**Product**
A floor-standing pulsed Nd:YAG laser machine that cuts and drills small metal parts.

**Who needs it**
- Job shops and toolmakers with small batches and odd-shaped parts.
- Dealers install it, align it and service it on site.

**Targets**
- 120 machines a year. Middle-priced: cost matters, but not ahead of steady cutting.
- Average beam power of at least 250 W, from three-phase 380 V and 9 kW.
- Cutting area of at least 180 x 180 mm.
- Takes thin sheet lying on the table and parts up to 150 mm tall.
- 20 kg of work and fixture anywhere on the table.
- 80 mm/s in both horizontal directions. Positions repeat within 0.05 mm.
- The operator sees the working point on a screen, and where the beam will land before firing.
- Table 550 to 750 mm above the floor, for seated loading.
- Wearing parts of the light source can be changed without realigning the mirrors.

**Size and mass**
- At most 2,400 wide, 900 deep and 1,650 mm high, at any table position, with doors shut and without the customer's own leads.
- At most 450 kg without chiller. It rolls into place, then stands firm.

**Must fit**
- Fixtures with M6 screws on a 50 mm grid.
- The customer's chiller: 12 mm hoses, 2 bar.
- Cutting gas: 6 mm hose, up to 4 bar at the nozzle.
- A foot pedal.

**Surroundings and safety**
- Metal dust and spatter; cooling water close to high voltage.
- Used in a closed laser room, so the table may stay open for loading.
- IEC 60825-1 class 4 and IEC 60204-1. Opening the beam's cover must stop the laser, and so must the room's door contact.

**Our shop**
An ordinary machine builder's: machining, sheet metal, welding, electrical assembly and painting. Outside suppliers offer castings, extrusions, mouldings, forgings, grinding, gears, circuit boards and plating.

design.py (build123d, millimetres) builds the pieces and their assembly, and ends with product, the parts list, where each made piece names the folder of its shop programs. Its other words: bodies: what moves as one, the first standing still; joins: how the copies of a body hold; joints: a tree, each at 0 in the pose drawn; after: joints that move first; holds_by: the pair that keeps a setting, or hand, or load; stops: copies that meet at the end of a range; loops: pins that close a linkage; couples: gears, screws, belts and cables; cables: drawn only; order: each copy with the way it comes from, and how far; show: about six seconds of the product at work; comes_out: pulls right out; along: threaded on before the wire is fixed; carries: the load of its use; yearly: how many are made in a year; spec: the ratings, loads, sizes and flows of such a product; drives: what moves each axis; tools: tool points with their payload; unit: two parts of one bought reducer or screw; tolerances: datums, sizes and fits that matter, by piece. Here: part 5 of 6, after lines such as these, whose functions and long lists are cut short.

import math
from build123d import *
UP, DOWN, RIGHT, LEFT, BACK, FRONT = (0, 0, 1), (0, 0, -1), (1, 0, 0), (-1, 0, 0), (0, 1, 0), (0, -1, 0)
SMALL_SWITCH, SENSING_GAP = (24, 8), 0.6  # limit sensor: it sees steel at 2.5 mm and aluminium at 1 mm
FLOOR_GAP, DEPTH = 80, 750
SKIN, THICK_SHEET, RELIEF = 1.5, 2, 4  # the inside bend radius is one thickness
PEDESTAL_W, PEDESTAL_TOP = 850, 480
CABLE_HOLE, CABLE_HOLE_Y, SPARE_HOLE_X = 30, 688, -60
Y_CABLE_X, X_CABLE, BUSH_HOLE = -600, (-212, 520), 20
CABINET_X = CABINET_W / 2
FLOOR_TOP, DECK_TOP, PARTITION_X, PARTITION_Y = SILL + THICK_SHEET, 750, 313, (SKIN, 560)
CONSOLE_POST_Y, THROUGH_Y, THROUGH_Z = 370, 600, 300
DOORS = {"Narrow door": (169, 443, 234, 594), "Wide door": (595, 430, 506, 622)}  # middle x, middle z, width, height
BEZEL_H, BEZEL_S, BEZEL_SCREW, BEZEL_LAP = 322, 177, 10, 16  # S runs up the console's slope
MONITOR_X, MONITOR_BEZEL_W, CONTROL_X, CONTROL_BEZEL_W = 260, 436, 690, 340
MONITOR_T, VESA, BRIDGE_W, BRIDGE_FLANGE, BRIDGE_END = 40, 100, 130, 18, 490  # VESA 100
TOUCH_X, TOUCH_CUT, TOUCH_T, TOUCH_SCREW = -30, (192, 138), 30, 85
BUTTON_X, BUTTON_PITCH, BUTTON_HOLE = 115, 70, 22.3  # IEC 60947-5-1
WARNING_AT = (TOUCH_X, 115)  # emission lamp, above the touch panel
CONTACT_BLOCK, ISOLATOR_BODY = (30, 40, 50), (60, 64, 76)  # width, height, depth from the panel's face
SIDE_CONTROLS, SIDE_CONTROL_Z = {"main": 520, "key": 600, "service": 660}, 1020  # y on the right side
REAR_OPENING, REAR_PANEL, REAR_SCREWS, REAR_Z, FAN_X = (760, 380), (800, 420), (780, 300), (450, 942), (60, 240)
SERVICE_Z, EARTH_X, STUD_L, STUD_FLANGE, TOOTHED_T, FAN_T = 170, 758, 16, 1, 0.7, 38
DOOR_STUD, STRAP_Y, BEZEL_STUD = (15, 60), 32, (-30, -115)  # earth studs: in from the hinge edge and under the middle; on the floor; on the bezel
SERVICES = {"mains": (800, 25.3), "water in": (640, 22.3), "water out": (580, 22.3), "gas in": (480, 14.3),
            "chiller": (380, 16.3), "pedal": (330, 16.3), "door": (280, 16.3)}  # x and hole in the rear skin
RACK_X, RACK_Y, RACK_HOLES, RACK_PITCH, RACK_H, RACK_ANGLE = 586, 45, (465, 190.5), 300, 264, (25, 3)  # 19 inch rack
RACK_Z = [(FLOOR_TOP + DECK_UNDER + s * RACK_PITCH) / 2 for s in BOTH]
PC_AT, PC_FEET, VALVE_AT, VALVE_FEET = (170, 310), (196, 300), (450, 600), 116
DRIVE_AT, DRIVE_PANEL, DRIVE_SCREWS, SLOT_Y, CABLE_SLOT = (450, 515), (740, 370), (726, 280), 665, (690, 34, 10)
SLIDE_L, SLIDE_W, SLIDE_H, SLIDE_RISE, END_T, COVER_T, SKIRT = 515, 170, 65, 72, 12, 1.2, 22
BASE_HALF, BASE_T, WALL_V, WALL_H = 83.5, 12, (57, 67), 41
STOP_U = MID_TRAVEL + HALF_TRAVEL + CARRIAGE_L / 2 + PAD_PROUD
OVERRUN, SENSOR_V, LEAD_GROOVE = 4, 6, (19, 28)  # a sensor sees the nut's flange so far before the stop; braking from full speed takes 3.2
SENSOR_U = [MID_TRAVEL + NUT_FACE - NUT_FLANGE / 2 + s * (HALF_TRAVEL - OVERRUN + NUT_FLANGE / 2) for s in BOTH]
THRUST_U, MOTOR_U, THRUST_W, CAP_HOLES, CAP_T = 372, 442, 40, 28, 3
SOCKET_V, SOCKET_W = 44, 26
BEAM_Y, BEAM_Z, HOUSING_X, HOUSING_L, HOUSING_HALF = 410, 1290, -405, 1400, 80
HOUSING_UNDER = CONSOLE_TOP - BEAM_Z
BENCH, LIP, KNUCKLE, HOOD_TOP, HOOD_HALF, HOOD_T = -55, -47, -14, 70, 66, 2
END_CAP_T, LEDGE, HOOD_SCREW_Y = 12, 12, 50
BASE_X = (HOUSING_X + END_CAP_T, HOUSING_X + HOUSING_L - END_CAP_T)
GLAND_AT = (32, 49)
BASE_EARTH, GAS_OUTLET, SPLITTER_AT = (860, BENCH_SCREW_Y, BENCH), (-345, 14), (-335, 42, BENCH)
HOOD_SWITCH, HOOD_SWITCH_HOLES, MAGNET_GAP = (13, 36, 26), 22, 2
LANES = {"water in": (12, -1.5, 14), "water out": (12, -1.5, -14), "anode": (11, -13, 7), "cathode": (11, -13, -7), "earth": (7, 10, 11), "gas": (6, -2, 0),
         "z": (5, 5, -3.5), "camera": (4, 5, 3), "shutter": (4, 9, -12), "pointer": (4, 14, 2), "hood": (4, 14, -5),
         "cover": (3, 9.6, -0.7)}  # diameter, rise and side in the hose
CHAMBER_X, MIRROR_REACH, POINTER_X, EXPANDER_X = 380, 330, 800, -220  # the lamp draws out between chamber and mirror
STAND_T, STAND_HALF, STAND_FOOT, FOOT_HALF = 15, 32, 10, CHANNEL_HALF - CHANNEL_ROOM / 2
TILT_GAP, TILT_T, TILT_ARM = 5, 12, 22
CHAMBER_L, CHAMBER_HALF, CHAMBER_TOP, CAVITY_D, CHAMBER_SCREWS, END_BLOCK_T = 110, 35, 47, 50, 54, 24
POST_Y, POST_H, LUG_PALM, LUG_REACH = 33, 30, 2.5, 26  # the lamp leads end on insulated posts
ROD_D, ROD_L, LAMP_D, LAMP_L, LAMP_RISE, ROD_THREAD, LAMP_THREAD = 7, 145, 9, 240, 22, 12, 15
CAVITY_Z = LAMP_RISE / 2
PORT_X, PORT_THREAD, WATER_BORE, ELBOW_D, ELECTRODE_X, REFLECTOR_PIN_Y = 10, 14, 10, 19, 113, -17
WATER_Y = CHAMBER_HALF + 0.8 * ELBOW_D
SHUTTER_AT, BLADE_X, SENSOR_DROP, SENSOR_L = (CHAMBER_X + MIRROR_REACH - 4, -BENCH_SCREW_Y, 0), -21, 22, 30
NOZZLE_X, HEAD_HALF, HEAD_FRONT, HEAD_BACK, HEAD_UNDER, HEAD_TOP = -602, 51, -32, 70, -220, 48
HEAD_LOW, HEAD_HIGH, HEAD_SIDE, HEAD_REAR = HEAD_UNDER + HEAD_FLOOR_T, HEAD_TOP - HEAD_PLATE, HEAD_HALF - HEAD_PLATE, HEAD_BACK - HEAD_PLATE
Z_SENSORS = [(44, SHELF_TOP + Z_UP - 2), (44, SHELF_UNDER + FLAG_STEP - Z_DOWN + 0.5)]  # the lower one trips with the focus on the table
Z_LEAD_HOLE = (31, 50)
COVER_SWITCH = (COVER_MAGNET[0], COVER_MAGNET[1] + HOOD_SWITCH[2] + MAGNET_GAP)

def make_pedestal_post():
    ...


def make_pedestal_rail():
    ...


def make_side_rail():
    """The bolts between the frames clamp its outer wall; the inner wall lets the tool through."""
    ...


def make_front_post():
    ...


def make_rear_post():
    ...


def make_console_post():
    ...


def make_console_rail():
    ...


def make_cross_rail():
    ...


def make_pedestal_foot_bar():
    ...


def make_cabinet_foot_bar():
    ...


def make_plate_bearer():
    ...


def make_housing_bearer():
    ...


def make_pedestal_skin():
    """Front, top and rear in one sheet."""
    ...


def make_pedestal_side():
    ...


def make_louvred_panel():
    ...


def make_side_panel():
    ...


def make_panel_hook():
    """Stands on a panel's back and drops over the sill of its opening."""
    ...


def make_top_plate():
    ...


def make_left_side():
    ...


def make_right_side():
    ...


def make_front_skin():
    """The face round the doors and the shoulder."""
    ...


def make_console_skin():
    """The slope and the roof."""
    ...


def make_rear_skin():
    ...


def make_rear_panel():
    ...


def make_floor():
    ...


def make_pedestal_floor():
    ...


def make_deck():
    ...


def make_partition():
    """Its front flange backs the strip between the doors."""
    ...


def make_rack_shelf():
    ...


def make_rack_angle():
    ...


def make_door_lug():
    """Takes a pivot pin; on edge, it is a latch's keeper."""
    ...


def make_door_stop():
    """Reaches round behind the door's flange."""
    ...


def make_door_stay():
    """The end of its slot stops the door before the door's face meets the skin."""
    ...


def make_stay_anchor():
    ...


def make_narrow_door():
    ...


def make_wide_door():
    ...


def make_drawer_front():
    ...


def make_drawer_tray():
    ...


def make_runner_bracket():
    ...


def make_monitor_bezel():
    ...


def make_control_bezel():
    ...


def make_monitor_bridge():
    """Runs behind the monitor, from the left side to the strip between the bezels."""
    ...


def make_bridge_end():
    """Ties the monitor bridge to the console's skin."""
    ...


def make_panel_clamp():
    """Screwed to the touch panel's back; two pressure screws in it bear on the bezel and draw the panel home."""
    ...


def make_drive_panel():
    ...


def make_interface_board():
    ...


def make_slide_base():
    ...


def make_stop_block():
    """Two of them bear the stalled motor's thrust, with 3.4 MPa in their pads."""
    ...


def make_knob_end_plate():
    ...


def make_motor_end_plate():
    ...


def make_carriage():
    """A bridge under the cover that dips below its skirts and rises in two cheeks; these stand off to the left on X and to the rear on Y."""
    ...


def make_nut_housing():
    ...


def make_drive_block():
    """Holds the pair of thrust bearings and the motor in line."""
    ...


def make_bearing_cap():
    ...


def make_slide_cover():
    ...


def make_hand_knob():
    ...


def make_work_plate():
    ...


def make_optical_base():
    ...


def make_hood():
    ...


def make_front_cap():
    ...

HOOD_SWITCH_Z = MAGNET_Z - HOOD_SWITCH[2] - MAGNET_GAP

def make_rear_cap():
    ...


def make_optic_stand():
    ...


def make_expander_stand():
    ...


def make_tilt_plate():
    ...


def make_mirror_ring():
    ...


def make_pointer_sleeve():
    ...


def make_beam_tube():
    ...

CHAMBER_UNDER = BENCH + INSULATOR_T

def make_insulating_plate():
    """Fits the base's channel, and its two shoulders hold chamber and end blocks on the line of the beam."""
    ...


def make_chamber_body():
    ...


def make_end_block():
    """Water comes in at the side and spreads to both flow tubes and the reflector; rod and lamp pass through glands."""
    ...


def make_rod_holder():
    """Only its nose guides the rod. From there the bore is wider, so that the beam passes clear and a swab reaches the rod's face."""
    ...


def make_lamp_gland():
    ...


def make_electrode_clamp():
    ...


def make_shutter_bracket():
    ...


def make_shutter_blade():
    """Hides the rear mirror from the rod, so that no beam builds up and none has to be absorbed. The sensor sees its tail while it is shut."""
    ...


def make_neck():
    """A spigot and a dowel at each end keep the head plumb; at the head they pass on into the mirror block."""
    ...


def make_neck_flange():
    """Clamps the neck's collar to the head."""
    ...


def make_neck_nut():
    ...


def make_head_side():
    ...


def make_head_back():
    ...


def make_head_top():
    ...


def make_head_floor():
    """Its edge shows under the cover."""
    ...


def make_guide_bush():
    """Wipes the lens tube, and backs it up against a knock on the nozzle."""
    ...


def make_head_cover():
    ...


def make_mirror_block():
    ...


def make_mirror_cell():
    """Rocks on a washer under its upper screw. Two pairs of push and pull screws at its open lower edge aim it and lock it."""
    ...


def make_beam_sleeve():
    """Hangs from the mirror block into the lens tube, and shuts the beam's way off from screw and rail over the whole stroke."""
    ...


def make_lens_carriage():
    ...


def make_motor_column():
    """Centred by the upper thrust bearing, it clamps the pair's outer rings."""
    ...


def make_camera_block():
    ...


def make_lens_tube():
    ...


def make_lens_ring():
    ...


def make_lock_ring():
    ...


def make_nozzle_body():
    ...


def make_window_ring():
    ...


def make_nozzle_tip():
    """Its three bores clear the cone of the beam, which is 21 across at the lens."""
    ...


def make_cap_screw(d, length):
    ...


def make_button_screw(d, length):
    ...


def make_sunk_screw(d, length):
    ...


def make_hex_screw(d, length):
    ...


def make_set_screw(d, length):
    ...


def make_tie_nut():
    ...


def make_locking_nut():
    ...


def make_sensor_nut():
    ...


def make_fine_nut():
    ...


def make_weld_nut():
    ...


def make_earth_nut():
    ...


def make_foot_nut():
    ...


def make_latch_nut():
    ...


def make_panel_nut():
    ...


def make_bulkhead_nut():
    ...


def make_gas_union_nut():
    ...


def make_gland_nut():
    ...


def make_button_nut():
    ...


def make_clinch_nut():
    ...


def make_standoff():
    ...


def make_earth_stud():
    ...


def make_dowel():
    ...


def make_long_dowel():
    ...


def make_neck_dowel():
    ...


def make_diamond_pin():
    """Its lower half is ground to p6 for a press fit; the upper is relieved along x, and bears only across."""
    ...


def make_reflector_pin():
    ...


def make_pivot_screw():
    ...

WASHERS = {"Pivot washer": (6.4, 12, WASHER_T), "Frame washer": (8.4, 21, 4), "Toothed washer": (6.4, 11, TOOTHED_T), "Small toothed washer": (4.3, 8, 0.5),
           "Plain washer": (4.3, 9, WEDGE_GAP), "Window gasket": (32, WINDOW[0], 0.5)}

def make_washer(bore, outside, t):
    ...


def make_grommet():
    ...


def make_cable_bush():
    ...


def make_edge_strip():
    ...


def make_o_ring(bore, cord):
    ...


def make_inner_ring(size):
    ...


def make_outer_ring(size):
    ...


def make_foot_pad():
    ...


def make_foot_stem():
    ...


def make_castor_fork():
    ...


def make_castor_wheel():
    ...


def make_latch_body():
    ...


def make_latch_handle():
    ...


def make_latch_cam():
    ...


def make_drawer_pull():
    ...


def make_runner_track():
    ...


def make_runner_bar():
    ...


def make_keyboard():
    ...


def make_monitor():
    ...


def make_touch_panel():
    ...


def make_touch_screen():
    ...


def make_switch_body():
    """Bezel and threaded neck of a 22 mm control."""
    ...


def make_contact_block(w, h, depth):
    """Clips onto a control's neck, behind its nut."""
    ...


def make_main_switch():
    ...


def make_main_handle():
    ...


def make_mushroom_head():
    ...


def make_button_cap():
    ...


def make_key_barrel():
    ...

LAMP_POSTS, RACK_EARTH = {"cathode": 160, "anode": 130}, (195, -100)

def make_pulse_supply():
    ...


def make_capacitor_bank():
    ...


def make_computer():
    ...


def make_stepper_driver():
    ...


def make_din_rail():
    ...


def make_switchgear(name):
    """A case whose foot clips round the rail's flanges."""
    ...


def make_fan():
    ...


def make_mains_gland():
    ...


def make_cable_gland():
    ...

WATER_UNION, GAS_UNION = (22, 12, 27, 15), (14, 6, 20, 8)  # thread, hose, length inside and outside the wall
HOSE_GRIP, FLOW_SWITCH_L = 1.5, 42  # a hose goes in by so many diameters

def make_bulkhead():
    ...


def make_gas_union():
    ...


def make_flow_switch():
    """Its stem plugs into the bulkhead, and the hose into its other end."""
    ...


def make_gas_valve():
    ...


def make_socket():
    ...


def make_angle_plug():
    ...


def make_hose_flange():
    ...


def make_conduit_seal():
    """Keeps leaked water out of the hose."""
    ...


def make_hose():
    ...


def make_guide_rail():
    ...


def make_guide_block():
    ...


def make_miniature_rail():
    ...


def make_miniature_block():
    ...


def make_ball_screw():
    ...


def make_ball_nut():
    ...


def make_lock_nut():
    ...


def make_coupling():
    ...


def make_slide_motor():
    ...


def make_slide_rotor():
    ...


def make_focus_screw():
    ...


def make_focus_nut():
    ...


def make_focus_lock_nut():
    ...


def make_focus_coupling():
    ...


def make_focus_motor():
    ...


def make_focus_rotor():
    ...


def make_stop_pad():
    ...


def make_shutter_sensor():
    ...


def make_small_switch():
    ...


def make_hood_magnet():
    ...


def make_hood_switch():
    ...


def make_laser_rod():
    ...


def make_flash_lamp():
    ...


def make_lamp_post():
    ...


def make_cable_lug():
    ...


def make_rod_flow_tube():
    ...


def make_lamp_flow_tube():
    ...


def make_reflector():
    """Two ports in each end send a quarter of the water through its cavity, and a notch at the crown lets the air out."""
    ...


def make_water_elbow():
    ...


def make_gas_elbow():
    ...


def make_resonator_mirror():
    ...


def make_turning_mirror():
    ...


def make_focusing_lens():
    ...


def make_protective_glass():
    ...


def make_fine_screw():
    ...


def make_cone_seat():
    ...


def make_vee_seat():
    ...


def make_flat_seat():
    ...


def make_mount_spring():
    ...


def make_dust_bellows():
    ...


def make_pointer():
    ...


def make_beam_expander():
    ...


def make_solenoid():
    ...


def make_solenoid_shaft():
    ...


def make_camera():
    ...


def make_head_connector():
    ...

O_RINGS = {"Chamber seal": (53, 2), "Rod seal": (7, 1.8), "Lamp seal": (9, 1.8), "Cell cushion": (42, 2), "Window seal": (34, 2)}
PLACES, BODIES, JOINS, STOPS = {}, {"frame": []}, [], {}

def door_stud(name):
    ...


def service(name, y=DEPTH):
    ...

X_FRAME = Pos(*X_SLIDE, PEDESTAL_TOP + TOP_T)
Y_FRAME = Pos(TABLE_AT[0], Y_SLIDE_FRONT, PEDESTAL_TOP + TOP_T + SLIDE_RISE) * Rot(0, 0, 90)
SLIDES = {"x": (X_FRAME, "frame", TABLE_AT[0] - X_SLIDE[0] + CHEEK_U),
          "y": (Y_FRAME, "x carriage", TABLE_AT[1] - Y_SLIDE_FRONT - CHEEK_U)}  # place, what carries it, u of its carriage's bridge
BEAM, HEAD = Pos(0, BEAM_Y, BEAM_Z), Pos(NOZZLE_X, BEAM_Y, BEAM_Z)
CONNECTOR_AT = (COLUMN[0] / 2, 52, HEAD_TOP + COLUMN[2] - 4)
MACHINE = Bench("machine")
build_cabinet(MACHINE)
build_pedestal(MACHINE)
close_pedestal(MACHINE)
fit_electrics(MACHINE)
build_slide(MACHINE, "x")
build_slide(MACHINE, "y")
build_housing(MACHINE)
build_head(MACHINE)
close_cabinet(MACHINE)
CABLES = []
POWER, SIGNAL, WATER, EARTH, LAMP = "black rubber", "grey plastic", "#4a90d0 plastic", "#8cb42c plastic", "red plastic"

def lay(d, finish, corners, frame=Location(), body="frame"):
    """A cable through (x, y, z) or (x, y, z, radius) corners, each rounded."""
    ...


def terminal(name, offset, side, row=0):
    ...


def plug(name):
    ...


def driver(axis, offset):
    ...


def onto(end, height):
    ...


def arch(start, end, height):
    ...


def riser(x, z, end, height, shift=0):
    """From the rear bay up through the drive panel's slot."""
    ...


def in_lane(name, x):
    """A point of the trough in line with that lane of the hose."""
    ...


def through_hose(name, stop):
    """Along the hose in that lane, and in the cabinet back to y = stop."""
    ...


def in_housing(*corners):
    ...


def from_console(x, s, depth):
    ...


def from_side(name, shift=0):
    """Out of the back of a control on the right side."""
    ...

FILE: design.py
def wire_cabinet():
    rack, pc = RACK_Y + 500, PC_AT[1] + 200
    lay(12, POWER, [service("mains", DEPTH + 30), service("mains", SLOT_Y), (774, SLOT_Y, 400), (774, SLOT_Y, SIDE_CONTROL_Z), *from_side("main", 15)[::-1]])
    lay(10, POWER, [*from_side("main", -15), *onto(terminal("terminals", -17, 1), SIDE_CONTROL_Z)])
    for d, finish, start, end, height in ((8, POWER, ("terminals", 10, -1), ("breaker", -15, 1), 880), (8, POWER, ("breaker", 15, -1), ("first contactor", 12, -1), 900),
                                          (8, POWER, ("first contactor", 12, 1), ("second contactor", 12, -1), 900), (6, POWER, ("second contactor", -14, 1), ("fuse", 0, -1), 965),
                                          (6, POWER, ("fuse", 0, 1), ("48 V", 15, 1), 910), (6, POWER, ("terminals", -15, -1), ("24 V", 0, 1), 930),
                                          (4, SIGNAL, ("first contactor", -12, 1), ("second contactor", -2, -1), 875), (4, SIGNAL, ("first contactor", -12, -1), ("safety", 7, 1), 920)):
        lay(d, finish, arch(terminal(*start), terminal(*end), height))
    lay(10, POWER, [(700, rack, 660), *riser(700, 660, terminal("second contactor", 8, 1), 900)])
    stud = (EARTH_X, DEPTH - SKIN - STUD_L, SERVICE_Z)
    lay(7, EARTH, [stud, (EARTH_X, 690, SERVICE_Z), (EARTH_X, 690, 680), *riser(664, 680, terminal("terminals", 19, 1), 850, 10)])
    for middle in RACK_Z:
        x, z = RACK_X + RACK_EARTH[0], middle + RACK_EARTH[1]
        lay(7, EARTH, [(x, rack + 12, z), (x, rack + 100, z), (EARTH_X, 675, SERVICE_Z), stud])
    lay(4, EARTH, [*from_console(CONTROL_X + BEZEL_STUD[0], BEZEL_S + BEZEL_STUD[1], STUD_L), *onto(terminal("terminals", 21, -1), 870)])
    for name in DOORS:  # each strap hangs along its door's hinge line
        x, y, z = door_stud(name)
        lay(3, EARTH, [(x, y + STUD_L, z), (x, STRAP_Y, z), (x + 6, STRAP_Y, z - 30)], body=name.lower())
        CABLES[-1]["through"].append(["frame", (x, STRAP_Y, FLOOR_TOP + STUD_L), DOWN])
    lay(6, POWER, [(PC_AT[0] + 50, pc, 420), (PC_AT[0] + 50, SLOT_Y - 25, 420), *riser(648, 420, terminal("terminals", 1, 1), 850)])
    lay(6, POWER, [*from_console(MONITOR_X + 150, 80, MONITOR_T - 12), *onto(terminal("terminals", -3, -1), 945)])
    for x in (-190, -160):
        lay(10, LAMP, [(RACK_X + x, y, z) for y, z in ((rack + 12, RACK_Z[0]), (rack + 55, RACK_Z[0]), (rack + 55, RACK_Z[1]), (rack + 12, RACK_Z[1]))])
    lay(4, POWER, arch(terminal("24 V", 0, -1), plug("supply"), 895))
    lay(4, SIGNAL, arch(plug("contactor"), terminal("second contactor", -12, -1), 955))
    lay(4, SIGNAL, arch(plug("safety"), terminal("safety", -7, -1), 905))
    for k, axis in enumerate("xyz"):
        lay(4, POWER, arch(terminal("48 V", 18 - 18 * k, -1), driver(axis, -10), 925 - 8 * k))
        lay(4, SIGNAL, arch(plug(axis), driver(axis, -36), 850 + 8 * k))
    lay(7, SIGNAL, [(PC_AT[0], pc, 200), (PC_AT[0], SLOT_Y, 200), *riser(plug("computer")[0], 200, plug("computer"), 810)])
    lay(6, POWER, [(PC_AT[0] - 55, pc, 380), (PC_AT[0] - 55, SLOT_Y, 380), (PC_AT[0] - 55, SLOT_Y, 900), *from_console(PC_AT[0] - 55, 80, MONITOR_T - 12)[::-1]])
    lay(4, POWER, [(PC_AT[0] + 40, pc, 380), *riser(PC_AT[0] + 40, 380, plug("camera"), 830)])
    lay(4, POWER, [*from_console(CONTROL_X + TOUCH_X - 40, BEZEL_S - 30, TOUCH_T - SKIN), *onto(plug("panel"), 975)])
    lay(4, SIGNAL, [(730, rack, 680), (730, SLOT_Y, 680), (730, SLOT_Y, 980), *from_console(CONTROL_X + TOUCH_X + 40, BEZEL_S - 30, TOUCH_T - SKIN)[::-1]])
    for k, shift, end, height in ((-1, 0, plug("stop"), 985), (0, -7, plug("start"), 993), (0, 7, terminal("safety", 7, -1), 960), (1, 0, terminal("safety", 0, -1), 1000)):
        lay(4, SIGNAL, [*from_console(CONTROL_X + BUTTON_X + shift, BEZEL_S + k * BUTTON_PITCH, CONTACT_BLOCK[2] - SKIN), *onto(end, height)])
    for name, end in (("key", plug("key")), ("service", terminal("safety", 0, 1))):
        lay(4, SIGNAL, [*from_side(name, -10), *onto(end, SIDE_CONTROL_Z + 20)])
    sources = {"pedal": [service("pedal", DEPTH - 6)], "chiller": [service("chiller", DEPTH - 6)],
               "fan 1": [(CABINET_X + FAN_X[0], DEPTH - FAN_T, REAR_Z[0])], "fan 2": [(CABINET_X + FAN_X[1], DEPTH - FAN_T, REAR_Z[0] + 15)],
               "valve": [(VALVE_AT[0] + 27, VALVE_AT[1] + 17, 210)], "gate": [(500, rack, 640)],
               "flow": [(SERVICES["water out"][0], DEPTH - WATER_UNION[2] - FLOW_SWITCH_L / 2 + 8, z) for z in (SERVICE_Z + 26, 230)]}
    for name, start in sources.items():
        x, _, z = start[-1]
        lay(4, SIGNAL, [*start, (x, SLOT_Y + 10, z), *riser(plug(name)[0], z + 40, plug(name), 800, 10)])
    lay(6, WATER, [service("gas in", DEPTH - GAS_UNION[2]), service("gas in", VALVE_AT[1] + 20)])
    lay(4, SIGNAL, [*from_console(CONTROL_X + WARNING_AT[0], BEZEL_S + WARNING_AT[1], CONTACT_BLOCK[2] - SKIN), *onto(plug("warning"), 1020)])
    door = terminal("safety", 3.5, 1, 1)
    lay(3, SIGNAL, [service("door", DEPTH - 6), service("door", SLOT_Y), *riser(door[0], 150, door, 970)])


def wire_slides():
    socket, level = SLIDE_L - END_T, BASE_T - 1.8
    for frame, carrier, _ in SLIDES.values():
        lay(3.5, POWER, [(MOTOR_U + 30, 28.2, SOCKET_W + 5), (MOTOR_U + 30, SOCKET_V, SOCKET_W + 5), (socket, SOCKET_V, SOCKET_W + 5)], frame, carrier)
        for u, v, w, s in zip(SENSOR_U, (LEAD_GROOVE[1] - 1.5, LEAD_GROOVE[1] - 3.7), (19, 16), (1, -1)):
            lay(2, SIGNAL, [(u, SENSOR_V + SMALL_SWITCH[0] / 2, level), (u, v, level, 6), (STOP_U, v, level), (STOP_U + 20, v, w), (MOTOR_U, SOCKET_V, w),
                            (socket, SOCKET_V + 4 * s, SOCKET_W - 4)], frame, carrier)
    to_cabinet = lambda axis, s: [(-70, THROUGH_Y + 4.5 * s, THROUGH_Z), (driver(axis, 0)[0], THROUGH_Y + 4.5 * s, THROUGH_Z),
                                  *riser(driver(axis, 0)[0], THROUGH_Z, driver(axis, 36), 865)]
    start = tuple((X_FRAME * Pos(SLIDE_L + 23, SOCKET_V + 22, SOCKET_W)).position)
    lay(7, POWER, [start, (*X_CABLE, start[2]), (*X_CABLE, THROUGH_Z), *to_cabinet("x", 1)])
    loop = PEDESTAL_TOP + 32
    lay(7, POWER, [(Y_CABLE_X + 35, CABLE_HOLE_Y, loop), (Y_CABLE_X, CABLE_HOLE_Y, loop), (Y_CABLE_X, CABLE_HOLE_Y, 420), (Y_CABLE_X, THROUGH_Y, THROUGH_Z), *to_cabinet("y", -1)])
    start = (Y_FRAME * Pos(SLIDE_L + 23, SOCKET_V - 22, SOCKET_W)).position
    CABLES[-1]["through"][:0] = [["x carriage", tuple(start), RIGHT], ["x carriage", (start.X + 190, start.Y + 12, (start.Z + loop) / 2), DOWN]]  # a free loop that rolls as X moves


def wire_housing():
    rack, inlet = RACK_Y + 512, DEPTH - WATER_UNION[2]
    for s, port, end, pole in ((1, "water in", inlet, "anode"), (-1, "water out", inlet - FLOW_SWITCH_L, "cathode")):
        x, y = CHAMBER_X + s * (CHAMBER_L / 2 + PORT_X) + 20, s * WATER_Y
        down = through_hose(port, 620 + 10 * s)
        lay(LANES[port][0], WATER, [*in_housing((x, y, CAVITY_Z), (CHAMBER_X + 180, y, CAVITY_Z), in_lane(port, CHAMBER_X + 255)), *down,
                                    (down[-1][0] - 35, down[-1][1], SERVICE_Z), service(port, down[-1][1]), service(port, end)])
        x, y, z, post = CHAMBER_X + s * ELECTRODE_X, s * POST_Y, CHAMBER_UNDER + POST_H + LUG_PALM, RACK_X + LAMP_POSTS[pole]
        lay(5.8, "copper", [(x, 6 * s, LAMP_RISE), (x, y + 2 * s, LAMP_RISE, 18), (x, y + 2 * s, z + 4)], BEAM)  # the braid puts no load on the lamp
        down, out = through_hose(pole, 612 + 8 * s), x + s * (LUG_REACH + 40)
        lay(LANES[pole][0], LAMP, [*in_housing((x + s * LUG_REACH, y, z), (out, y, z, 38), (*in_lane(pole, out), 38)), *down, (post, *down[-1][1:]), (post, rack, down[-1][2])])
    x, y, _ = SHUTTER_AT
    a, b, c = SPLITTER_AT
    lay(3, SIGNAL, [(x - BLADE_X - 1 - SENSOR_L, y, -SENSOR_DROP), (x - 32, y, -SENSOR_DROP, 9), (x - 32, y + 5, -3, 9), (x - 20, y + 5, -3)], BEAM)
    small = {"shutter": ([(x - 20, y, 0), (x - 45, y, 0), in_lane("shutter", x - 45)], plug("shutter"), 800),
             "pointer": ([(POINTER_X + STAND_T + TILT_GAP + TILT_T + 35, 0, 0), (POINTER_X + 90, 0, 0), in_lane("pointer", POINTER_X + 100)], plug("pointer"), 800),
             "hood": ([(BASE_X[1] - LEDGE - HOOD_SWITCH[0] / 2, -5, HOOD_SWITCH_Z - HOOD_SWITCH[2] / 2), in_lane("hood", BASE_X[1] - 30)], terminal("safety", -7, 1), 940),
             "camera": ([(a + 4, b + 4, c + 8), (a + 60, b + 4, c + 8), (a + 80, 3, c + 8), in_lane("camera", a + 105)], plug("camera"), 800),
             "z": ([(a + 4, b - 4, c + 8), (a + 35, b - 4, c + 8), (a + 55, -3.5, c + 8), in_lane("z", a + 95)], driver("z", 36), 865),
             "cover": ([(a + 4, b, c + 11), (a + 40, b, c + 13), (a + 72, b, c + 13), (a + 92, -0.7, c + 13), in_lane("cover", a + 112)],
                       terminal("safety", -3.5, 1, 1), 948)}
    for k, (name, (start, end, height)) in enumerate(small.items()):
        lay(LANES[name][0], SIGNAL, [*in_housing(*start), *through_hose(name, SLOT_Y - 12), *riser(end[0], 590 + 8 * k, end, height, -12)])
    x, y, z = BASE_EARTH
    lay(LANES["earth"][0], EARTH, [*in_housing((x, y, z + 4), (x, y, z + 34, 22), (x + 45, 11, z + 34, 22), (*in_lane("earth", x + 80), 22)), *through_hose("earth", SLOT_Y),
                                   *riser(656, 575, terminal("terminals", 10, 1), 860)])
    x, y = GAS_OUTLET
    down = through_hose("gas", 640)
    lay(LANES["gas"][0], WATER, [*in_housing((x, y, HOUSING_UNDER + GAS_UNION[2]), (x, y, BENCH + 3), in_lane("gas", x + 70)), *down,
                                 *onto((*VALVE_AT, SERVICE_Z + 14), down[-1][2])])
    x, y, z = CONNECTOR_AT
    nose = HOUSING_X - 22
    outside = [(NOZZLE_X + x + 13, y, z), (NOZZLE_X + 62, y, z - 8), (NOZZLE_X + 78, 46, 40), (NOZZLE_X + 95, 40, -22), (nose - 22, *GLAND_AT)]
    lay(5, SIGNAL, in_housing(*outside, (a, *GLAND_AT), (a, b, c + 13)))
    for core in (-1.8, -0.6, 0.6, 1.8):
        lay(1.2, "white plastic", [(21.15, y + core, z + 47), (x + 7, y + core, z + 36), (x + 8, y + core, z + 4)], HEAD)
    lay(2, POWER, [(8.8, 8.8, HEAD_TOP + 46), (x + 4, 22, HEAD_TOP + 46), (x + 4, y - 8, z)], HEAD)
    a, b = Z_LEAD_HOLE
    lay(2, POWER, [(HEAD_SIDE - 4, b + 2, Z_SENSORS[0][1] + 4), (a, b + 1.5, 20), (a, b + 1.5, 60), (x + 3, b + 1.5, z - 4)], HEAD)
    lay(2, POWER, [(HEAD_SIDE - 4, 35, Z_SENSORS[1][1] + 4), (HEAD_SIDE - 4, 30, -150), (HEAD_SIDE - 4, 30, -15), (a, b - 1.5, 22), (a, b - 1.5, 60), (x + 3, b - 1.5, z - 4)], HEAD)
    u, v = COVER_SWITCH[0] + HOOD_SWITCH[1] / 2, COVER_SWITCH[1] + 8
    lay(2, POWER, [(u, v, 30), (u + 9, v, 30), (4, 32, 30), (a + 2.2, 32, 30), (a + 2.2, b, 30), (a + 2.2, b, 60), (x + 10, b, z - 4)], HEAD)


wire_cabinet()
wire_slides()
wire_housing()

if __name__ == "__main__":
    cabinet_foot_bar = make_cabinet_foot_bar()
    front_post = make_front_post()
    rear_post = make_rear_post()
    floor = make_floor()
    clinch_nut = make_clinch_nut()
    earth_stud = make_earth_stud()
    toothed_washer = make_washer(*WASHERS["Toothed washer"])
    earth_nut = make_earth_nut()
    side_rail = make_side_rail()
    partition = make_partition()
    rack_shelf = make_rack_shelf()
    rack_angle = make_rack_angle()
    weld_nut = make_weld_nut()
    cross_rail = make_cross_rail()
    deck = make_deck()
    stay_anchor = make_stay_anchor()
    console_post = make_console_post()
    console_rail = make_console_rail()
    housing_bearer = make_housing_bearer()
    runner_bracket = make_runner_bracket()
    left_side = make_left_side()
    right_side = make_right_side()
    monitor_bridge = make_monitor_bridge()
    bridge_end = make_bridge_end()
    front_skin = make_front_skin()
    door_lug = make_door_lug()

    door_stop = make_door_stop()
    console_skin = make_console_skin()
    rear_skin = make_rear_skin()
    grommet = make_grommet()
    castor_fork = make_castor_fork()
    castor_wheel = make_castor_wheel()
    button_screw_m6x10 = make_button_screw(6, 10)
    foot_pad = make_foot_pad()
    foot_stem = make_foot_stem()
    foot_nut = make_foot_nut()
    pedestal_foot_bar = make_pedestal_foot_bar()
    pedestal_post = make_pedestal_post()
    pedestal_floor = make_pedestal_floor()
    pedestal_rail = make_pedestal_rail()
    plate_bearer = make_plate_bearer()
    pedestal_skin = make_pedestal_skin()
    pedestal_side = make_pedestal_side()
    top_plate = make_top_plate()
    cable_bush = make_cable_bush()
    frame_washer = make_washer(*WASHERS["Frame washer"])
    cap_screw_m8x25 = make_cap_screw(8, 25)
    tie_nut = make_tie_nut()
    louvred_panel = make_louvred_panel()
    panel_hook = make_panel_hook()
    button_screw_m4x8 = make_button_screw(4, 8)
    side_panel = make_side_panel()
    mains_gland = make_mains_gland()
    bulkhead = make_bulkhead()
    gas_union = make_gas_union()
    socket = make_socket()
    gland_nut = make_gland_nut()
    bulkhead_nut = make_bulkhead_nut()
    gas_union_nut = make_gas_union_nut()
    panel_nut = make_panel_nut()
    angle_plug = make_angle_plug()
    flow_switch = make_flow_switch()
    main_switch = make_main_switch()
    main_handle = make_main_handle()
    button_nut = make_button_nut()
    isolator = make_contact_block(*ISOLATOR_BODY)
    key_switch = make_switch_body()
    key_barrel = make_key_barrel()
    closing_contacts = make_contact_block(*CONTACT_BLOCK)
    gas_valve = make_gas_valve()
    computer = make_computer()
    capacitor_bank = make_capacitor_bank()
    button_screw_m6x16 = make_button_screw(6, 16)
    pulse_supply = make_pulse_supply()
    drive_panel = make_drive_panel()
    standoff = make_standoff()
    edge_strip = make_edge_strip()
    interface_board = make_interface_board()
    button_screw_m3x6 = make_button_screw(3, 6)
    stepper_driver = make_stepper_driver()
    din_rail = make_din_rail()
    button_screw_m4x6 = make_button_screw(4, 6)
    supply_24_v = make_switchgear("Supply 24 V")
    supply_48_v = make_switchgear("Supply 48 V")
    terminal_row = make_switchgear("Terminal row")
    contactor = make_switchgear("Contactor")
    safety_relay = make_switchgear("Safety relay")
    fuse_holder = make_switchgear("Fuse holder")
    breaker = make_switchgear("Breaker")
    monitor = make_monitor()
    monitor_bezel = make_monitor_bezel()
    small_toothed_washer = make_washer(*WASHERS["Small toothed washer"])
    control_bezel = make_control_bezel()
    touch_panel = make_touch_panel()
    touch_screen = make_touch_screen()
    panel_clamp = make_panel_clamp()
    button_screw_m4x12 = make_button_screw(4, 12)
    hex_screw_m4x35 = make_hex_screw(4, 35)
    stop_switch = make_switch_body()
    red_cap = make_button_cap()
    opening_contacts = make_contact_block(*CONTACT_BLOCK)
    start_switch = make_switch_body()
    green_cap = make_button_cap()
    emergency_switch = make_switch_body()
    mushroom_head = make_mushroom_head()
    warning_holder = make_switch_body()
    warning_lens = make_button_cap()
    warning_block = make_contact_block(*CONTACT_BLOCK)
    slide_base = make_slide_base()
    guide_rail = make_guide_rail()
    cap_screw_m4x20 = make_cap_screw(4, 20)
    guide_block = make_guide_block()
    stop_block = make_stop_block()
    stop_pad = make_stop_pad()
    cap_screw_m5x16 = make_cap_screw(5, 16)
    small_switch = make_small_switch()
    cap_screw_m3x8 = make_cap_screw(3, 8)
    ball_screw = make_ball_screw()
    ball_nut = make_ball_nut()
    nut_housing = make_nut_housing()
    cap_screw_m5x20 = make_cap_screw(5, 20)
    drive_block = make_drive_block()
    outer_ring_7001 = make_outer_ring("7001")
    inner_ring_7001 = make_inner_ring("7001")
    bearing_cap = make_bearing_cap()
    button_screw_m3x8 = make_button_screw(3, 8)
    lock_nut = make_lock_nut()
    coupling = make_coupling()
    slide_motor = make_slide_motor()
    slide_rotor = make_slide_rotor()
    cap_screw_m4x10 = make_cap_screw(4, 10)
    outer_ring_6000 = make_outer_ring("6000")
    inner_ring_6000 = make_inner_ring("6000")
    cap_screw_m5x12 = make_cap_screw(5, 12)
    knob_end_plate = make_knob_end_plate()
    motor_end_plate = make_motor_end_plate()
    hand_knob = make_hand_knob()
    set_screw_m4x8 = make_set_screw(4, 8)
    long_dowel = make_long_dowel()
    cap_screw_m6x20 = make_cap_screw(6, 20)
    carriage = make_carriage()
    cap_screw_m4x12 = make_cap_screw(4, 12)
    slide_cover = make_slide_cover()
    dowel = make_dowel()
    diamond_pin = make_diamond_pin()
    work_plate = make_work_plate()
    sunk_screw_m6x20 = make_sunk_screw(6, 20)
    optical_base = make_optical_base()
    button_screw_m8x20 = make_button_screw(8, 20)
    head_connector = make_head_connector()
    front_cap = make_front_cap()
    rear_cap = make_rear_cap()
    cable_gland = make_cable_gland()
    hood_switch = make_hood_switch()
    conduit_seal = make_conduit_seal()
    chamber_body = make_chamber_body()
    reflector = make_reflector()
    rod_flow_tube = make_rod_flow_tube()
    lamp_flow_tube = make_lamp_flow_tube()
    chamber_seal = make_o_ring(*O_RINGS["Chamber seal"])
    end_block = make_end_block()
    reflector_pin = make_reflector_pin()
    cap_screw_m5x35 = make_cap_screw(5, 35)
    water_elbow = make_water_elbow()
    laser_rod = make_laser_rod()
    flash_lamp = make_flash_lamp()
    rod_seal = make_o_ring(*O_RINGS["Rod seal"])
    rod_holder = make_rod_holder()
    lamp_seal = make_o_ring(*O_RINGS["Lamp seal"])
    lamp_gland = make_lamp_gland()
    electrode_clamp = make_electrode_clamp()
    set_screw_m4x6 = make_set_screw(4, 6)
    insulating_plate = make_insulating_plate()
    lamp_post = make_lamp_post()
    cable_lug = make_cable_lug()
    optic_stand = make_optic_stand()
    vee_seat = make_vee_seat()
    cone_seat = make_cone_seat()
    flat_seat = make_flat_seat()
    beam_tube = make_beam_tube()
    cap_screw_m3x10 = make_cap_screw(3, 10)
    dust_bellows = make_dust_bellows()
    shutter_bracket = make_shutter_bracket()
    shutter_sensor = make_shutter_sensor()
    sensor_nut = make_sensor_nut()
    solenoid = make_solenoid()
    solenoid_shaft = make_solenoid_shaft()
    shutter_blade = make_shutter_blade()
    locking_nut = make_locking_nut()
    cap_screw_m5x10 = make_cap_screw(5, 10)
    tilt_plate = make_tilt_plate()
    fine_nut = make_fine_nut()
    fine_screw = make_fine_screw()
    rear_mirror = make_resonator_mirror()
    mirror_ring = make_mirror_ring()
    mount_spring = make_mount_spring()
    plain_washer = make_washer(*WASHERS["Plain washer"])
    cap_screw_m4x35 = make_cap_screw(4, 35)
    output_mirror = make_resonator_mirror()
    pointer_sleeve = make_pointer_sleeve()
    pointer = make_pointer()
    expander_stand = make_expander_stand()
    beam_expander = make_beam_expander()
    set_screw_m5x12 = make_set_screw(5, 12)
    hose_flange = make_hose_flange()
    hose = make_hose()
    head_side = make_head_side()
    head_back = make_head_back()
    cap_screw_m4x16 = make_cap_screw(4, 16)
    miniature_rail = make_miniature_rail()
    focus_screw = make_focus_screw()
    focus_nut = make_focus_nut()
    lens_carriage = make_lens_carriage()
    miniature_block = make_miniature_block()
    cap_screw_m3x16 = make_cap_screw(3, 16)
    head_top = make_head_top()
    outer_ring_706 = make_outer_ring("706")
    inner_ring_706 = make_inner_ring("706")
    focus_lock_nut = make_focus_lock_nut()
    focus_motor = make_focus_motor()
    focus_rotor = make_focus_rotor()
    focus_coupling = make_focus_coupling()
    motor_column = make_motor_column()
    cap_screw_m3x30 = make_cap_screw(3, 30)
    outer_ring_685 = make_outer_ring("685")
    inner_ring_685 = make_inner_ring("685")
    head_floor = make_head_floor()
    guide_bush = make_guide_bush()
    mirror_block = make_mirror_block()
    cell_cushion = make_o_ring(*O_RINGS["Cell cushion"])
    mirror_cell = make_mirror_cell()
    turning_mirror = make_turning_mirror()
    set_screw_m3x8 = make_set_screw(3, 8)
    neck = make_neck()
    neck_dowel = make_neck_dowel()
    neck_flange = make_neck_flange()
    button_screw_m4x30 = make_button_screw(4, 30)
    beam_sleeve = make_beam_sleeve()
    camera_block = make_camera_block()
    cap_screw_m4x30 = make_cap_screw(4, 30)
    camera = make_camera()
    head_cover = make_head_cover()
    lens_tube = make_lens_tube()
    focusing_lens = make_focusing_lens()
    lens_ring = make_lens_ring()
    lock_ring = make_lock_ring()
    nozzle_body = make_nozzle_body()
    window_seal = make_o_ring(*O_RINGS["Window seal"])
    protective_glass = make_protective_glass()
    window_gasket = make_washer(*WASHERS["Window gasket"])
    window_ring = make_window_ring()
    nozzle_tip = make_nozzle_tip()
    gas_elbow = make_gas_elbow()
    neck_nut = make_neck_nut()
    hood = make_hood()
    hood_magnet = make_hood_magnet()
    drawer_front = make_drawer_front()
    drawer_tray = make_drawer_tray()
    drawer_pull = make_drawer_pull()
    runner_track = make_runner_track()
    runner_bar = make_runner_bar()
    keyboard = make_keyboard()
    narrow_door = make_narrow_door()
    stay_lug = make_door_lug()
    door_stay = make_door_stay()
    pivot_washer = make_washer(*WASHERS["Pivot washer"])
    pivot_screw = make_pivot_screw()
    latch_body = make_latch_body()
    latch_handle = make_latch_handle()
    latch_nut = make_latch_nut()
    latch_cam = make_latch_cam()
    wide_door = make_wide_door()
    rear_panel = make_rear_panel()
    fan = make_fan()
    cap_screw_m4x50 = make_cap_screw(4, 50)
    assembly = Compound(children=[
        *[place * cabinet_foot_bar for place in PLACES["Cabinet foot bar"]],  # Cabinet foot bar
        *[place * front_post for place in PLACES["Front post"]],  # Front post
        *[place * rear_post for place in PLACES["Rear post"]],  # Rear post
        PLACES["Floor"][0] * floor,  # Floor-1
        *[place * clinch_nut for place in PLACES["Clinch nut"]],  # Clinch nut
        *[place * earth_stud for place in PLACES["Earth stud"]],  # Earth stud
        *[place * toothed_washer for place in PLACES["Toothed washer"]],  # Toothed washer
        *[place * earth_nut for place in PLACES["Earth nut"]],  # Earth nut
        *[place * side_rail for place in PLACES["Side rail"]],  # Side rail
        PLACES["Partition"][0] * partition,  # Partition-1
        *[place * rack_shelf for place in PLACES["Rack shelf"]],  # Rack shelf
        *[place * rack_angle for place in PLACES["Rack angle"]],  # Rack angle
        *[place * weld_nut for place in PLACES["Weld nut"]],  # Weld nut
        *[place * cross_rail for place in PLACES["Cross rail"]],  # Cross rail
        PLACES["Deck"][0] * deck,  # Deck-1
        *[place * stay_anchor for place in PLACES["Stay anchor"]],  # Stay anchor
        *[place * console_post for place in PLACES["Console post"]],  # Console post
        *[place * console_rail for place in PLACES["Console rail"]],  # Console rail
        PLACES["Housing bearer"][0] * housing_bearer,  # Housing bearer-1
        *[place * runner_bracket for place in PLACES["Runner bracket"]],  # Runner bracket
        PLACES["Left side"][0] * left_side,  # Left side-1
        PLACES["Right side"][0] * right_side,  # Right side-1
        PLACES["Monitor bridge"][0] * monitor_bridge,  # Monitor bridge-1
        PLACES["Bridge end"][0] * bridge_end,  # Bridge end-1
        PLACES["Front skin"][0] * front_skin,  # Front skin-1
        *[place * door_lug for place in PLACES["Door lug"]],  # Door lug
        *[place * door_stop for place in PLACES["Door stop"]],  # Door stop
        PLACES["Console skin"][0] * console_skin,  # Console skin-1
        PLACES["Rear skin"][0] * rear_skin,  # Rear skin-1
        *[place * grommet for place in PLACES["Grommet"]],  # Grommet
        *[place * castor_fork for place in PLACES["Castor fork"]],  # Castor fork
        *[place * castor_wheel for place in PLACES["Castor wheel"]],  # Castor wheel
        *[place * button_screw_m6x10 for place in PLACES["Button screw M6x10"]],  # Button screw M6x10
        *[place * foot_pad for place in PLACES["Foot pad"]],  # Foot pad
        *[place * foot_stem for place in PLACES["Foot stem"]],  # Foot stem
        *[place * foot_nut for place in PLACES["Foot nut"]],  # Foot nut
        *[place * pedestal_foot_bar for place in PLACES["Pedestal foot bar"]],  # Pedestal foot bar
        *[place * pedestal_post for place in PLACES["Pedestal post"]],  # Pedestal post
        PLACES["Pedestal floor"][0] * pedestal_floor,  # Pedestal floor-1
        *[place * pedestal_rail for place in PLACES["Pedestal rail"]],  # Pedestal rail
        *[place * plate_bearer for place in PLACES["Plate bearer"]],  # Plate bearer
        PLACES["Pedestal skin"][0] * pedestal_skin,  # Pedestal skin-1
        *[place * pedestal_side for place in PLACES["Pedestal side"]],  # Pedestal side
        PLACES["Top plate"][0] * top_plate,  # Top plate-1
        PLACES["Cable bush"][0] * cable_bush,  # Cable bush-1
        *[place * frame_washer for place in PLACES["Frame washer"]],  # Frame washer
        *[place * cap_screw_m8x25 for place in PLACES["Cap screw M8x25"]],  # Cap screw M8x25
        *[place * tie_nut for place in PLACES["Tie nut"]],  # Tie nut
        *[place * louvred_panel for place in PLACES["Louvred panel"]],  # Louvred panel
        *[place * panel_hook for place in PLACES["Panel hook"]],  # Panel hook
        *[place * button_screw_m4x8 for place in PLACES["Button screw M4x8"]],  # Button screw M4x8
        PLACES["Side panel"][0] * side_panel,  # Side panel-1
        PLACES["Mains gland"][0] * mains_gland,  # Mains gland-1
        *[place * bulkhead for place in PLACES["Bulkhead"]],  # Bulkhead
        *[place * gas_union for place in PLACES["Gas union"]],  # Gas union
        *[place * socket for place in PLACES["Socket"]],  # Socket
        PLACES["Gland nut"][0] * gland_nut,  # Gland nut-1
        *[place * bulkhead_nut for place in PLACES["Bulkhead nut"]],  # Bulkhead nut
        *[place * gas_union_nut for place in PLACES["Gas union nut"]],  # Gas union nut
        *[place * panel_nut for place in PLACES["Panel nut"]],  # Panel nut
        *[place * angle_plug for place in PLACES["Angle plug"]],  # Angle plug
        PLACES["Flow switch"][0] * flow_switch,  # Flow switch-1
        PLACES["Main switch"][0] * main_switch,  # Main switch-1
        PLACES["Main handle"][0] * main_handle,  # Main handle-1
        *[place * button_nut for place in PLACES["Button nut"]],  # Button nut
        PLACES["Isolator"][0] * isolator,  # Isolator-1
        *[place * key_switch for place in PLACES["Key switch"]],  # Key switch
        *[place * key_barrel for place in PLACES["Key barrel"]],  # Key barrel
        *[place * closing_contacts for place in PLACES["Closing contacts"]],  # Closing contacts
        PLACES["Gas valve"][0] * gas_valve,  # Gas valve-1
        PLACES["Computer"][0] * computer,  # Computer-1
        PLACES["Capacitor bank"][0] * capacitor_bank,  # Capacitor bank-1
        *[place * button_screw_m6x16 for place in PLACES["Button screw M6x16"]],  # Button screw M6x16
        PLACES["Pulse supply"][0] * pulse_supply,  # Pulse supply-1
        PLACES["Drive panel"][0] * drive_panel,  # Drive panel-1
        *[place * standoff for place in PLACES["Standoff"]],  # Standoff
        PLACES["Edge strip"][0] * edge_strip,  # Edge strip-1
        PLACES["Interface board"][0] * interface_board,  # Interface board-1
        *[place * button_screw_m3x6 for place in PLACES["Button screw M3x6"]],  # Button screw M3x6
        *[place * stepper_driver for place in PLACES["Stepper driver"]],  # Stepper driver
        *[place * din_rail for place in PLACES["Din rail"]],  # Din rail
        *[place * button_screw_m4x6 for place in PLACES["Button screw M4x6"]],  # Button screw M4x6
        PLACES["Supply 24 V"][0] * supply_24_v,  # Supply 24 V-1
        PLACES["Supply 48 V"][0] * supply_48_v,  # Supply 48 V-1
        PLACES["Terminal row"][0] * terminal_row,  # Terminal row-1
        *[place * contactor for place in PLACES["Contactor"]],  # Contactor
        PLACES["Safety relay"][0] * safety_relay,  # Safety relay-1
        PLACES["Fuse holder"][0] * fuse_holder,  # Fuse holder-1
        PLACES["Breaker"][0] * breaker,  # Breaker-1
        PLACES["Monitor"][0] * monitor,  # Monitor-1
        PLACES["Monitor bezel"][0] * monitor_bezel,  # Monitor bezel-1
        *[place * small_toothed_washer for place in PLACES["Small toothed washer"]],  # Small toothed washer
        PLACES["Control bezel"][0] * control_bezel,  # Control bezel-1
        PLACES["Touch panel"][0] * touch_panel,  # Touch panel-1
        PLACES["Touch screen"][0] * touch_screen,  # Touch screen-1
        *[place * panel_clamp for place in PLACES["Panel clamp"]],  # Panel clamp
        *[place * button_screw_m4x12 for place in PLACES["Button screw M4x12"]],  # Button screw M4x12
        *[place * hex_screw_m4x35 for place in PLACES["Hex screw M4x35"]],  # Hex screw M4x35
        PLACES["Stop switch"][0] * stop_switch,  # Stop switch-1
        PLACES["Red cap"][0] * red_cap,  # Red cap-1
        *[place * opening_contacts for place in PLACES["Opening contacts"]],  # Opening contacts
        PLACES["Start switch"][0] * start_switch,  # Start switch-1
        PLACES["Green cap"][0] * green_cap,  # Green cap-1
        PLACES["Emergency switch"][0] * emergency_switch,  # Emergency switch-1
        PLACES["Mushroom head"][0] * mushroom_head,  # Mushroom head-1
        PLACES["Warning holder"][0] * warning_holder,  # Warning holder-1
        PLACES["Warning lens"][0] * warning_lens,  # Warning lens-1
        PLACES["Warning block"][0] * warning_block,  # Warning block-1
        *[place * slide_base for place in PLACES["Slide base"]],  # Slide base
        *[place * guide_rail for place in PLACES["Guide rail"]],  # Guide rail
        *[place * cap_screw_m4x20 for place in PLACES["Cap screw M4x20"]],  # Cap screw M4x20
        *[place * guide_block for place in PLACES["Guide block"]],  # Guide block
        *[place * stop_block for place in PLACES["Stop block"]],  # Stop block
        *[place * stop_pad for place in PLACES["Stop pad"]],  # Stop pad
        *[place * cap_screw_m5x16 for place in PLACES["Cap screw M5x16"]],  # Cap screw M5x16
        *[place * small_switch for place in PLACES["Small switch"]],  # Small switch
        *[place * cap_screw_m3x8 for place in PLACES["Cap screw M3x8"]],  # Cap screw M3x8
        *[place * ball_screw for place in PLACES["Ball screw"]],  # Ball screw
        *[place * ball_nut for place in PLACES["Ball nut"]],  # Ball nut
        *[place * nut_housing for place in PLACES["Nut housing"]],  # Nut housing
        *[place * cap_screw_m5x20 for place in PLACES["Cap screw M5x20"]],  # Cap screw M5x20
        *[place * drive_block for place in PLACES["Drive block"]],  # Drive block
        *[place * outer_ring_7001 for place in PLACES["Outer ring 7001"]],  # Outer ring 7001
        *[place * inner_ring_7001 for place in PLACES["Inner ring 7001"]],  # Inner ring 7001
        *[place * bearing_cap for place in PLACES["Bearing cap"]],  # Bearing cap
        *[place * button_screw_m3x8 for place in PLACES["Button screw M3x8"]],  # Button screw M3x8
        *[place * lock_nut for place in PLACES["Lock nut"]],  # Lock nut
        *[place * coupling for place in PLACES["Coupling"]],  # Coupling
        *[place * slide_motor for place in PLACES["Slide motor"]],  # Slide motor
        *[place * slide_rotor for place in PLACES["Slide rotor"]],  # Slide rotor
        *[place * cap_screw_m4x10 for place in PLACES["Cap screw M4x10"]],  # Cap screw M4x10
        *[place * outer_ring_6000 for place in PLACES["Outer ring 6000"]],  # Outer ring 6000
        *[place * inner_ring_6000 for place in PLACES["Inner ring 6000"]],  # Inner ring 6000
        *[place * cap_screw_m5x12 for place in PLACES["Cap screw M5x12"]],  # Cap screw M5x12
        *[place * knob_end_plate for place in PLACES["Knob end plate"]],  # Knob end plate
        *[place * motor_end_plate for place in PLACES["Motor end plate"]],  # Motor end plate
        *[place * hand_knob for place in PLACES["Hand knob"]],  # Hand knob
        *[place * set_screw_m4x8 for place in PLACES["Set screw M4x8"]],  # Set screw M4x8
        PLACES["Long dowel"][0] * long_dowel,  # Long dowel-1
        *[place * cap_screw_m6x20 for place in PLACES["Cap screw M6x20"]],  # Cap screw M6x20
        *[place * carriage for place in PLACES["Carriage"]],  # Carriage
        *[place * cap_screw_m4x12 for place in PLACES["Cap screw M4x12"]],  # Cap screw M4x12
        *[place * slide_cover for place in PLACES["Slide cover"]],  # Slide cover
        *[place * dowel for place in PLACES["Dowel"]],  # Dowel
        PLACES["Diamond pin"][0] * diamond_pin,  # Diamond pin-1
        PLACES["Work plate"][0] * work_plate,  # Work plate-1
        *[place * sunk_screw_m6x20 for place in PLACES["Sunk screw M6x20"]],  # Sunk screw M6x20
        PLACES["Optical base"][0] * optical_base,  # Optical base-1
        *[place * button_screw_m8x20 for place in PLACES["Button screw M8x20"]],  # Button screw M8x20
        *[place * head_connector for place in PLACES["Head connector"]],  # Head connector
        PLACES["Front cap"][0] * front_cap,  # Front cap-1
        PLACES["Rear cap"][0] * rear_cap,  # Rear cap-1
        PLACES["Cable gland"][0] * cable_gland,  # Cable gland-1
        *[place * hood_switch for place in PLACES["Hood switch"]],  # Hood switch
        PLACES["Conduit seal"][0] * conduit_seal,  # Conduit seal-1
        PLACES["Chamber body"][0] * chamber_body,  # Chamber body-1
        PLACES["Reflector"][0] * reflector,  # Reflector-1
        PLACES["Rod flow tube"][0] * rod_flow_tube,  # Rod flow tube-1
        PLACES["Lamp flow tube"][0] * lamp_flow_tube,  # Lamp flow tube-1
        *[place * chamber_seal for place in PLACES["Chamber seal"]],  # Chamber seal
        *[place * end_block for place in PLACES["End block"]],  # End block
        *[place * reflector_pin for place in PLACES["Reflector pin"]],  # Reflector pin
        *[place * cap_screw_m5x35 for place in PLACES["Cap screw M5x35"]],  # Cap screw M5x35
        *[place * water_elbow for place in PLACES["Water elbow"]],  # Water elbow
        PLACES["Laser rod"][0] * laser_rod,  # Laser rod-1
        PLACES["Flash lamp"][0] * flash_lamp,  # Flash lamp-1
        *[place * rod_seal for place in PLACES["Rod seal"]],  # Rod seal
        *[place * rod_holder for place in PLACES["Rod holder"]],  # Rod holder
        *[place * lamp_seal for place in PLACES["Lamp seal"]],  # Lamp seal
        *[place * lamp_gland for place in PLACES["Lamp gland"]],  # Lamp gland
        *[place * electrode_clamp for place in PLACES["Electrode clamp"]],  # Electrode clamp
        *[place * set_screw_m4x6 for place in PLACES["Set screw M4x6"]],  # Set screw M4x6
        PLACES["Insulating plate"][0] * insulating_plate,  # Insulating plate-1
        *[place * lamp_post for place in PLACES["Lamp post"]],  # Lamp post
        *[place * cable_lug for place in PLACES["Cable lug"]],  # Cable lug
        *[place * optic_stand for place in PLACES["Optic stand"]],  # Optic stand
        *[place * vee_seat for place in PLACES["Vee seat"]],  # Vee seat
        *[place * cone_seat for place in PLACES["Cone seat"]],  # Cone seat
        *[place * flat_seat for place in PLACES["Flat seat"]],  # Flat seat
        *[place * beam_tube for place in PLACES["Beam tube"]],  # Beam tube
        *[place * cap_screw_m3x10 for place in PLACES["Cap screw M3x10"]],  # Cap screw M3x10
        *[place * dust_bellows for place in PLACES["Dust bellows"]],  # Dust bellows
        PLACES["Shutter bracket"][0] * shutter_bracket,  # Shutter bracket-1
        PLACES["Shutter sensor"][0] * shutter_sensor,  # Shutter sensor-1
        *[place * sensor_nut for place in PLACES["Sensor nut"]],  # Sensor nut
        PLACES["Solenoid"][0] * solenoid,  # Solenoid-1
        PLACES["Solenoid shaft"][0] * solenoid_shaft,  # Solenoid shaft-1
        PLACES["Shutter blade"][0] * shutter_blade,  # Shutter blade-1
        *[place * locking_nut for place in PLACES["Locking nut"]],  # Locking nut
        *[place * cap_screw_m5x10 for place in PLACES["Cap screw M5x10"]],  # Cap screw M5x10
        *[place * tilt_plate for place in PLACES["Tilt plate"]],  # Tilt plate
        *[place * fine_nut for place in PLACES["Fine nut"]],  # Fine nut
        *[place * fine_screw for place in PLACES["Fine screw"]],  # Fine screw
        PLACES["Rear mirror"][0] * rear_mirror,  # Rear mirror-1
        *[place * mirror_ring for place in PLACES["Mirror ring"]],  # Mirror ring
        *[place * mount_spring for place in PLACES["Mount spring"]],  # Mount spring
        *[place * plain_washer for place in PLACES["Plain washer"]],  # Plain washer
        *[place * cap_screw_m4x35 for place in PLACES["Cap screw M4x35"]],  # Cap screw M4x35
        PLACES["Output mirror"][0] * output_mirror,  # Output mirror-1
        PLACES["Pointer sleeve"][0] * pointer_sleeve,  # Pointer sleeve-1
        PLACES["Pointer"][0] * pointer,  # Pointer-1
        PLACES["Expander stand"][0] * expander_stand,  # Expander stand-1
        PLACES["Beam expander"][0] * beam_expander,  # Beam expander-1
        PLACES["Set screw M5x12"][0] * set_screw_m5x12,  # Set screw M5x12-1
        *[place * hose_flange for place in PLACES["Hose flange"]],  # Hose flange
        PLACES["Hose"][0] * hose,  # Hose-1
        PLACES["Head side"][0] * head_side,  # Head side-1
        PLACES["Head back"][0] * head_back,  # Head back-1
        *[place * cap_screw_m4x16 for place in PLACES["Cap screw M4x16"]],  # Cap screw M4x16
        PLACES["Miniature rail"][0] * miniature_rail,  # Miniature rail-1
        PLACES["Focus screw"][0] * focus_screw,  # Focus screw-1
        PLACES["Focus nut"][0] * focus_nut,  # Focus nut-1
        PLACES["Lens carriage"][0] * lens_carriage,  # Lens carriage-1
        PLACES["Miniature block"][0] * miniature_block,  # Miniature block-1
        *[place * cap_screw_m3x16 for place in PLACES["Cap screw M3x16"]],  # Cap screw M3x16
        PLACES["Head top"][0] * head_top,  # Head top-1
        *[place * outer_ring_706 for place in PLACES["Outer ring 706"]],  # Outer ring 706
        *[place * inner_ring_706 for place in PLACES["Inner ring 706"]],  # Inner ring 706
        PLACES["Focus lock nut"][0] * focus_lock_nut,  # Focus lock nut-1
        PLACES["Focus motor"][0] * focus_motor,  # Focus motor-1
        PLACES["Focus rotor"][0] * focus_rotor,  # Focus rotor-1
        PLACES["Focus coupling"][0] * focus_coupling,  # Focus coupling-1
        PLACES["Motor column"][0] * motor_column,  # Motor column-1
        *[place * cap_screw_m3x30 for place in PLACES["Cap screw M3x30"]],  # Cap screw M3x30
        PLACES["Outer ring 685"][0] * outer_ring_685,  # Outer ring 685-1
        PLACES["Inner ring 685"][0] * inner_ring_685,  # Inner ring 685-1
        PLACES["Head floor"][0] * head_floor,  # Head floor-1
        PLACES["Guide bush"][0] * guide_bush,  # Guide bush-1
        PLACES["Mirror block"][0] * mirror_block,  # Mirror block-1
        PLACES["Cell cushion"][0] * cell_cushion,  # Cell cushion-1
        PLACES["Mirror cell"][0] * mirror_cell,  # Mirror cell-1
        PLACES["Turning mirror"][0] * turning_mirror,  # Turning mirror-1
        *[place * set_screw_m3x8 for place in PLACES["Set screw M3x8"]],  # Set screw M3x8
        PLACES["Neck"][0] * neck,  # Neck-1
        *[place * neck_dowel for place in PLACES["Neck dowel"]],  # Neck dowel
        PLACES["Neck flange"][0] * neck_flange,  # Neck flange-1
        *[place * button_screw_m4x30 for place in PLACES["Button screw M4x30"]],  # Button screw M4x30
        PLACES["Beam sleeve"][0] * beam_sleeve,  # Beam sleeve-1
        PLACES["Camera block"][0] * camera_block,  # Camera block-1
        *[place * cap_screw_m4x30 for place in PLACES["Cap screw M4x30"]],  # Cap screw M4x30
        PLACES["Camera"][0] * camera,  # Camera-1
        PLACES["Head cover"][0] * head_cover,  # Head cover-1
        PLACES["Lens tube"][0] * lens_tube,  # Lens tube-1
        PLACES["Focusing lens"][0] * focusing_lens,  # Focusing lens-1
        PLACES["Lens ring"][0] * lens_ring,  # Lens ring-1
        PLACES["Lock ring"][0] * lock_ring,  # Lock ring-1
        PLACES["Nozzle body"][0] * nozzle_body,  # Nozzle body-1
        PLACES["Window seal"][0] * window_seal,  # Window seal-1
        PLACES["Protective glass"][0] * protective_glass,  # Protective glass-1
        PLACES["Window gasket"][0] * window_gasket,  # Window gasket-1
        PLACES["Window ring"][0] * window_ring,  # Window ring-1
        PLACES["Nozzle tip"][0] * nozzle_tip,  # Nozzle tip-1
        PLACES["Gas elbow"][0] * gas_elbow,  # Gas elbow-1
        PLACES["Neck nut"][0] * neck_nut,  # Neck nut-1
        PLACES["Hood"][0] * hood,  # Hood-1
        *[place * hood_magnet for place in PLACES["Hood magnet"]],  # Hood magnet
        PLACES["Drawer front"][0] * drawer_front,  # Drawer front-1
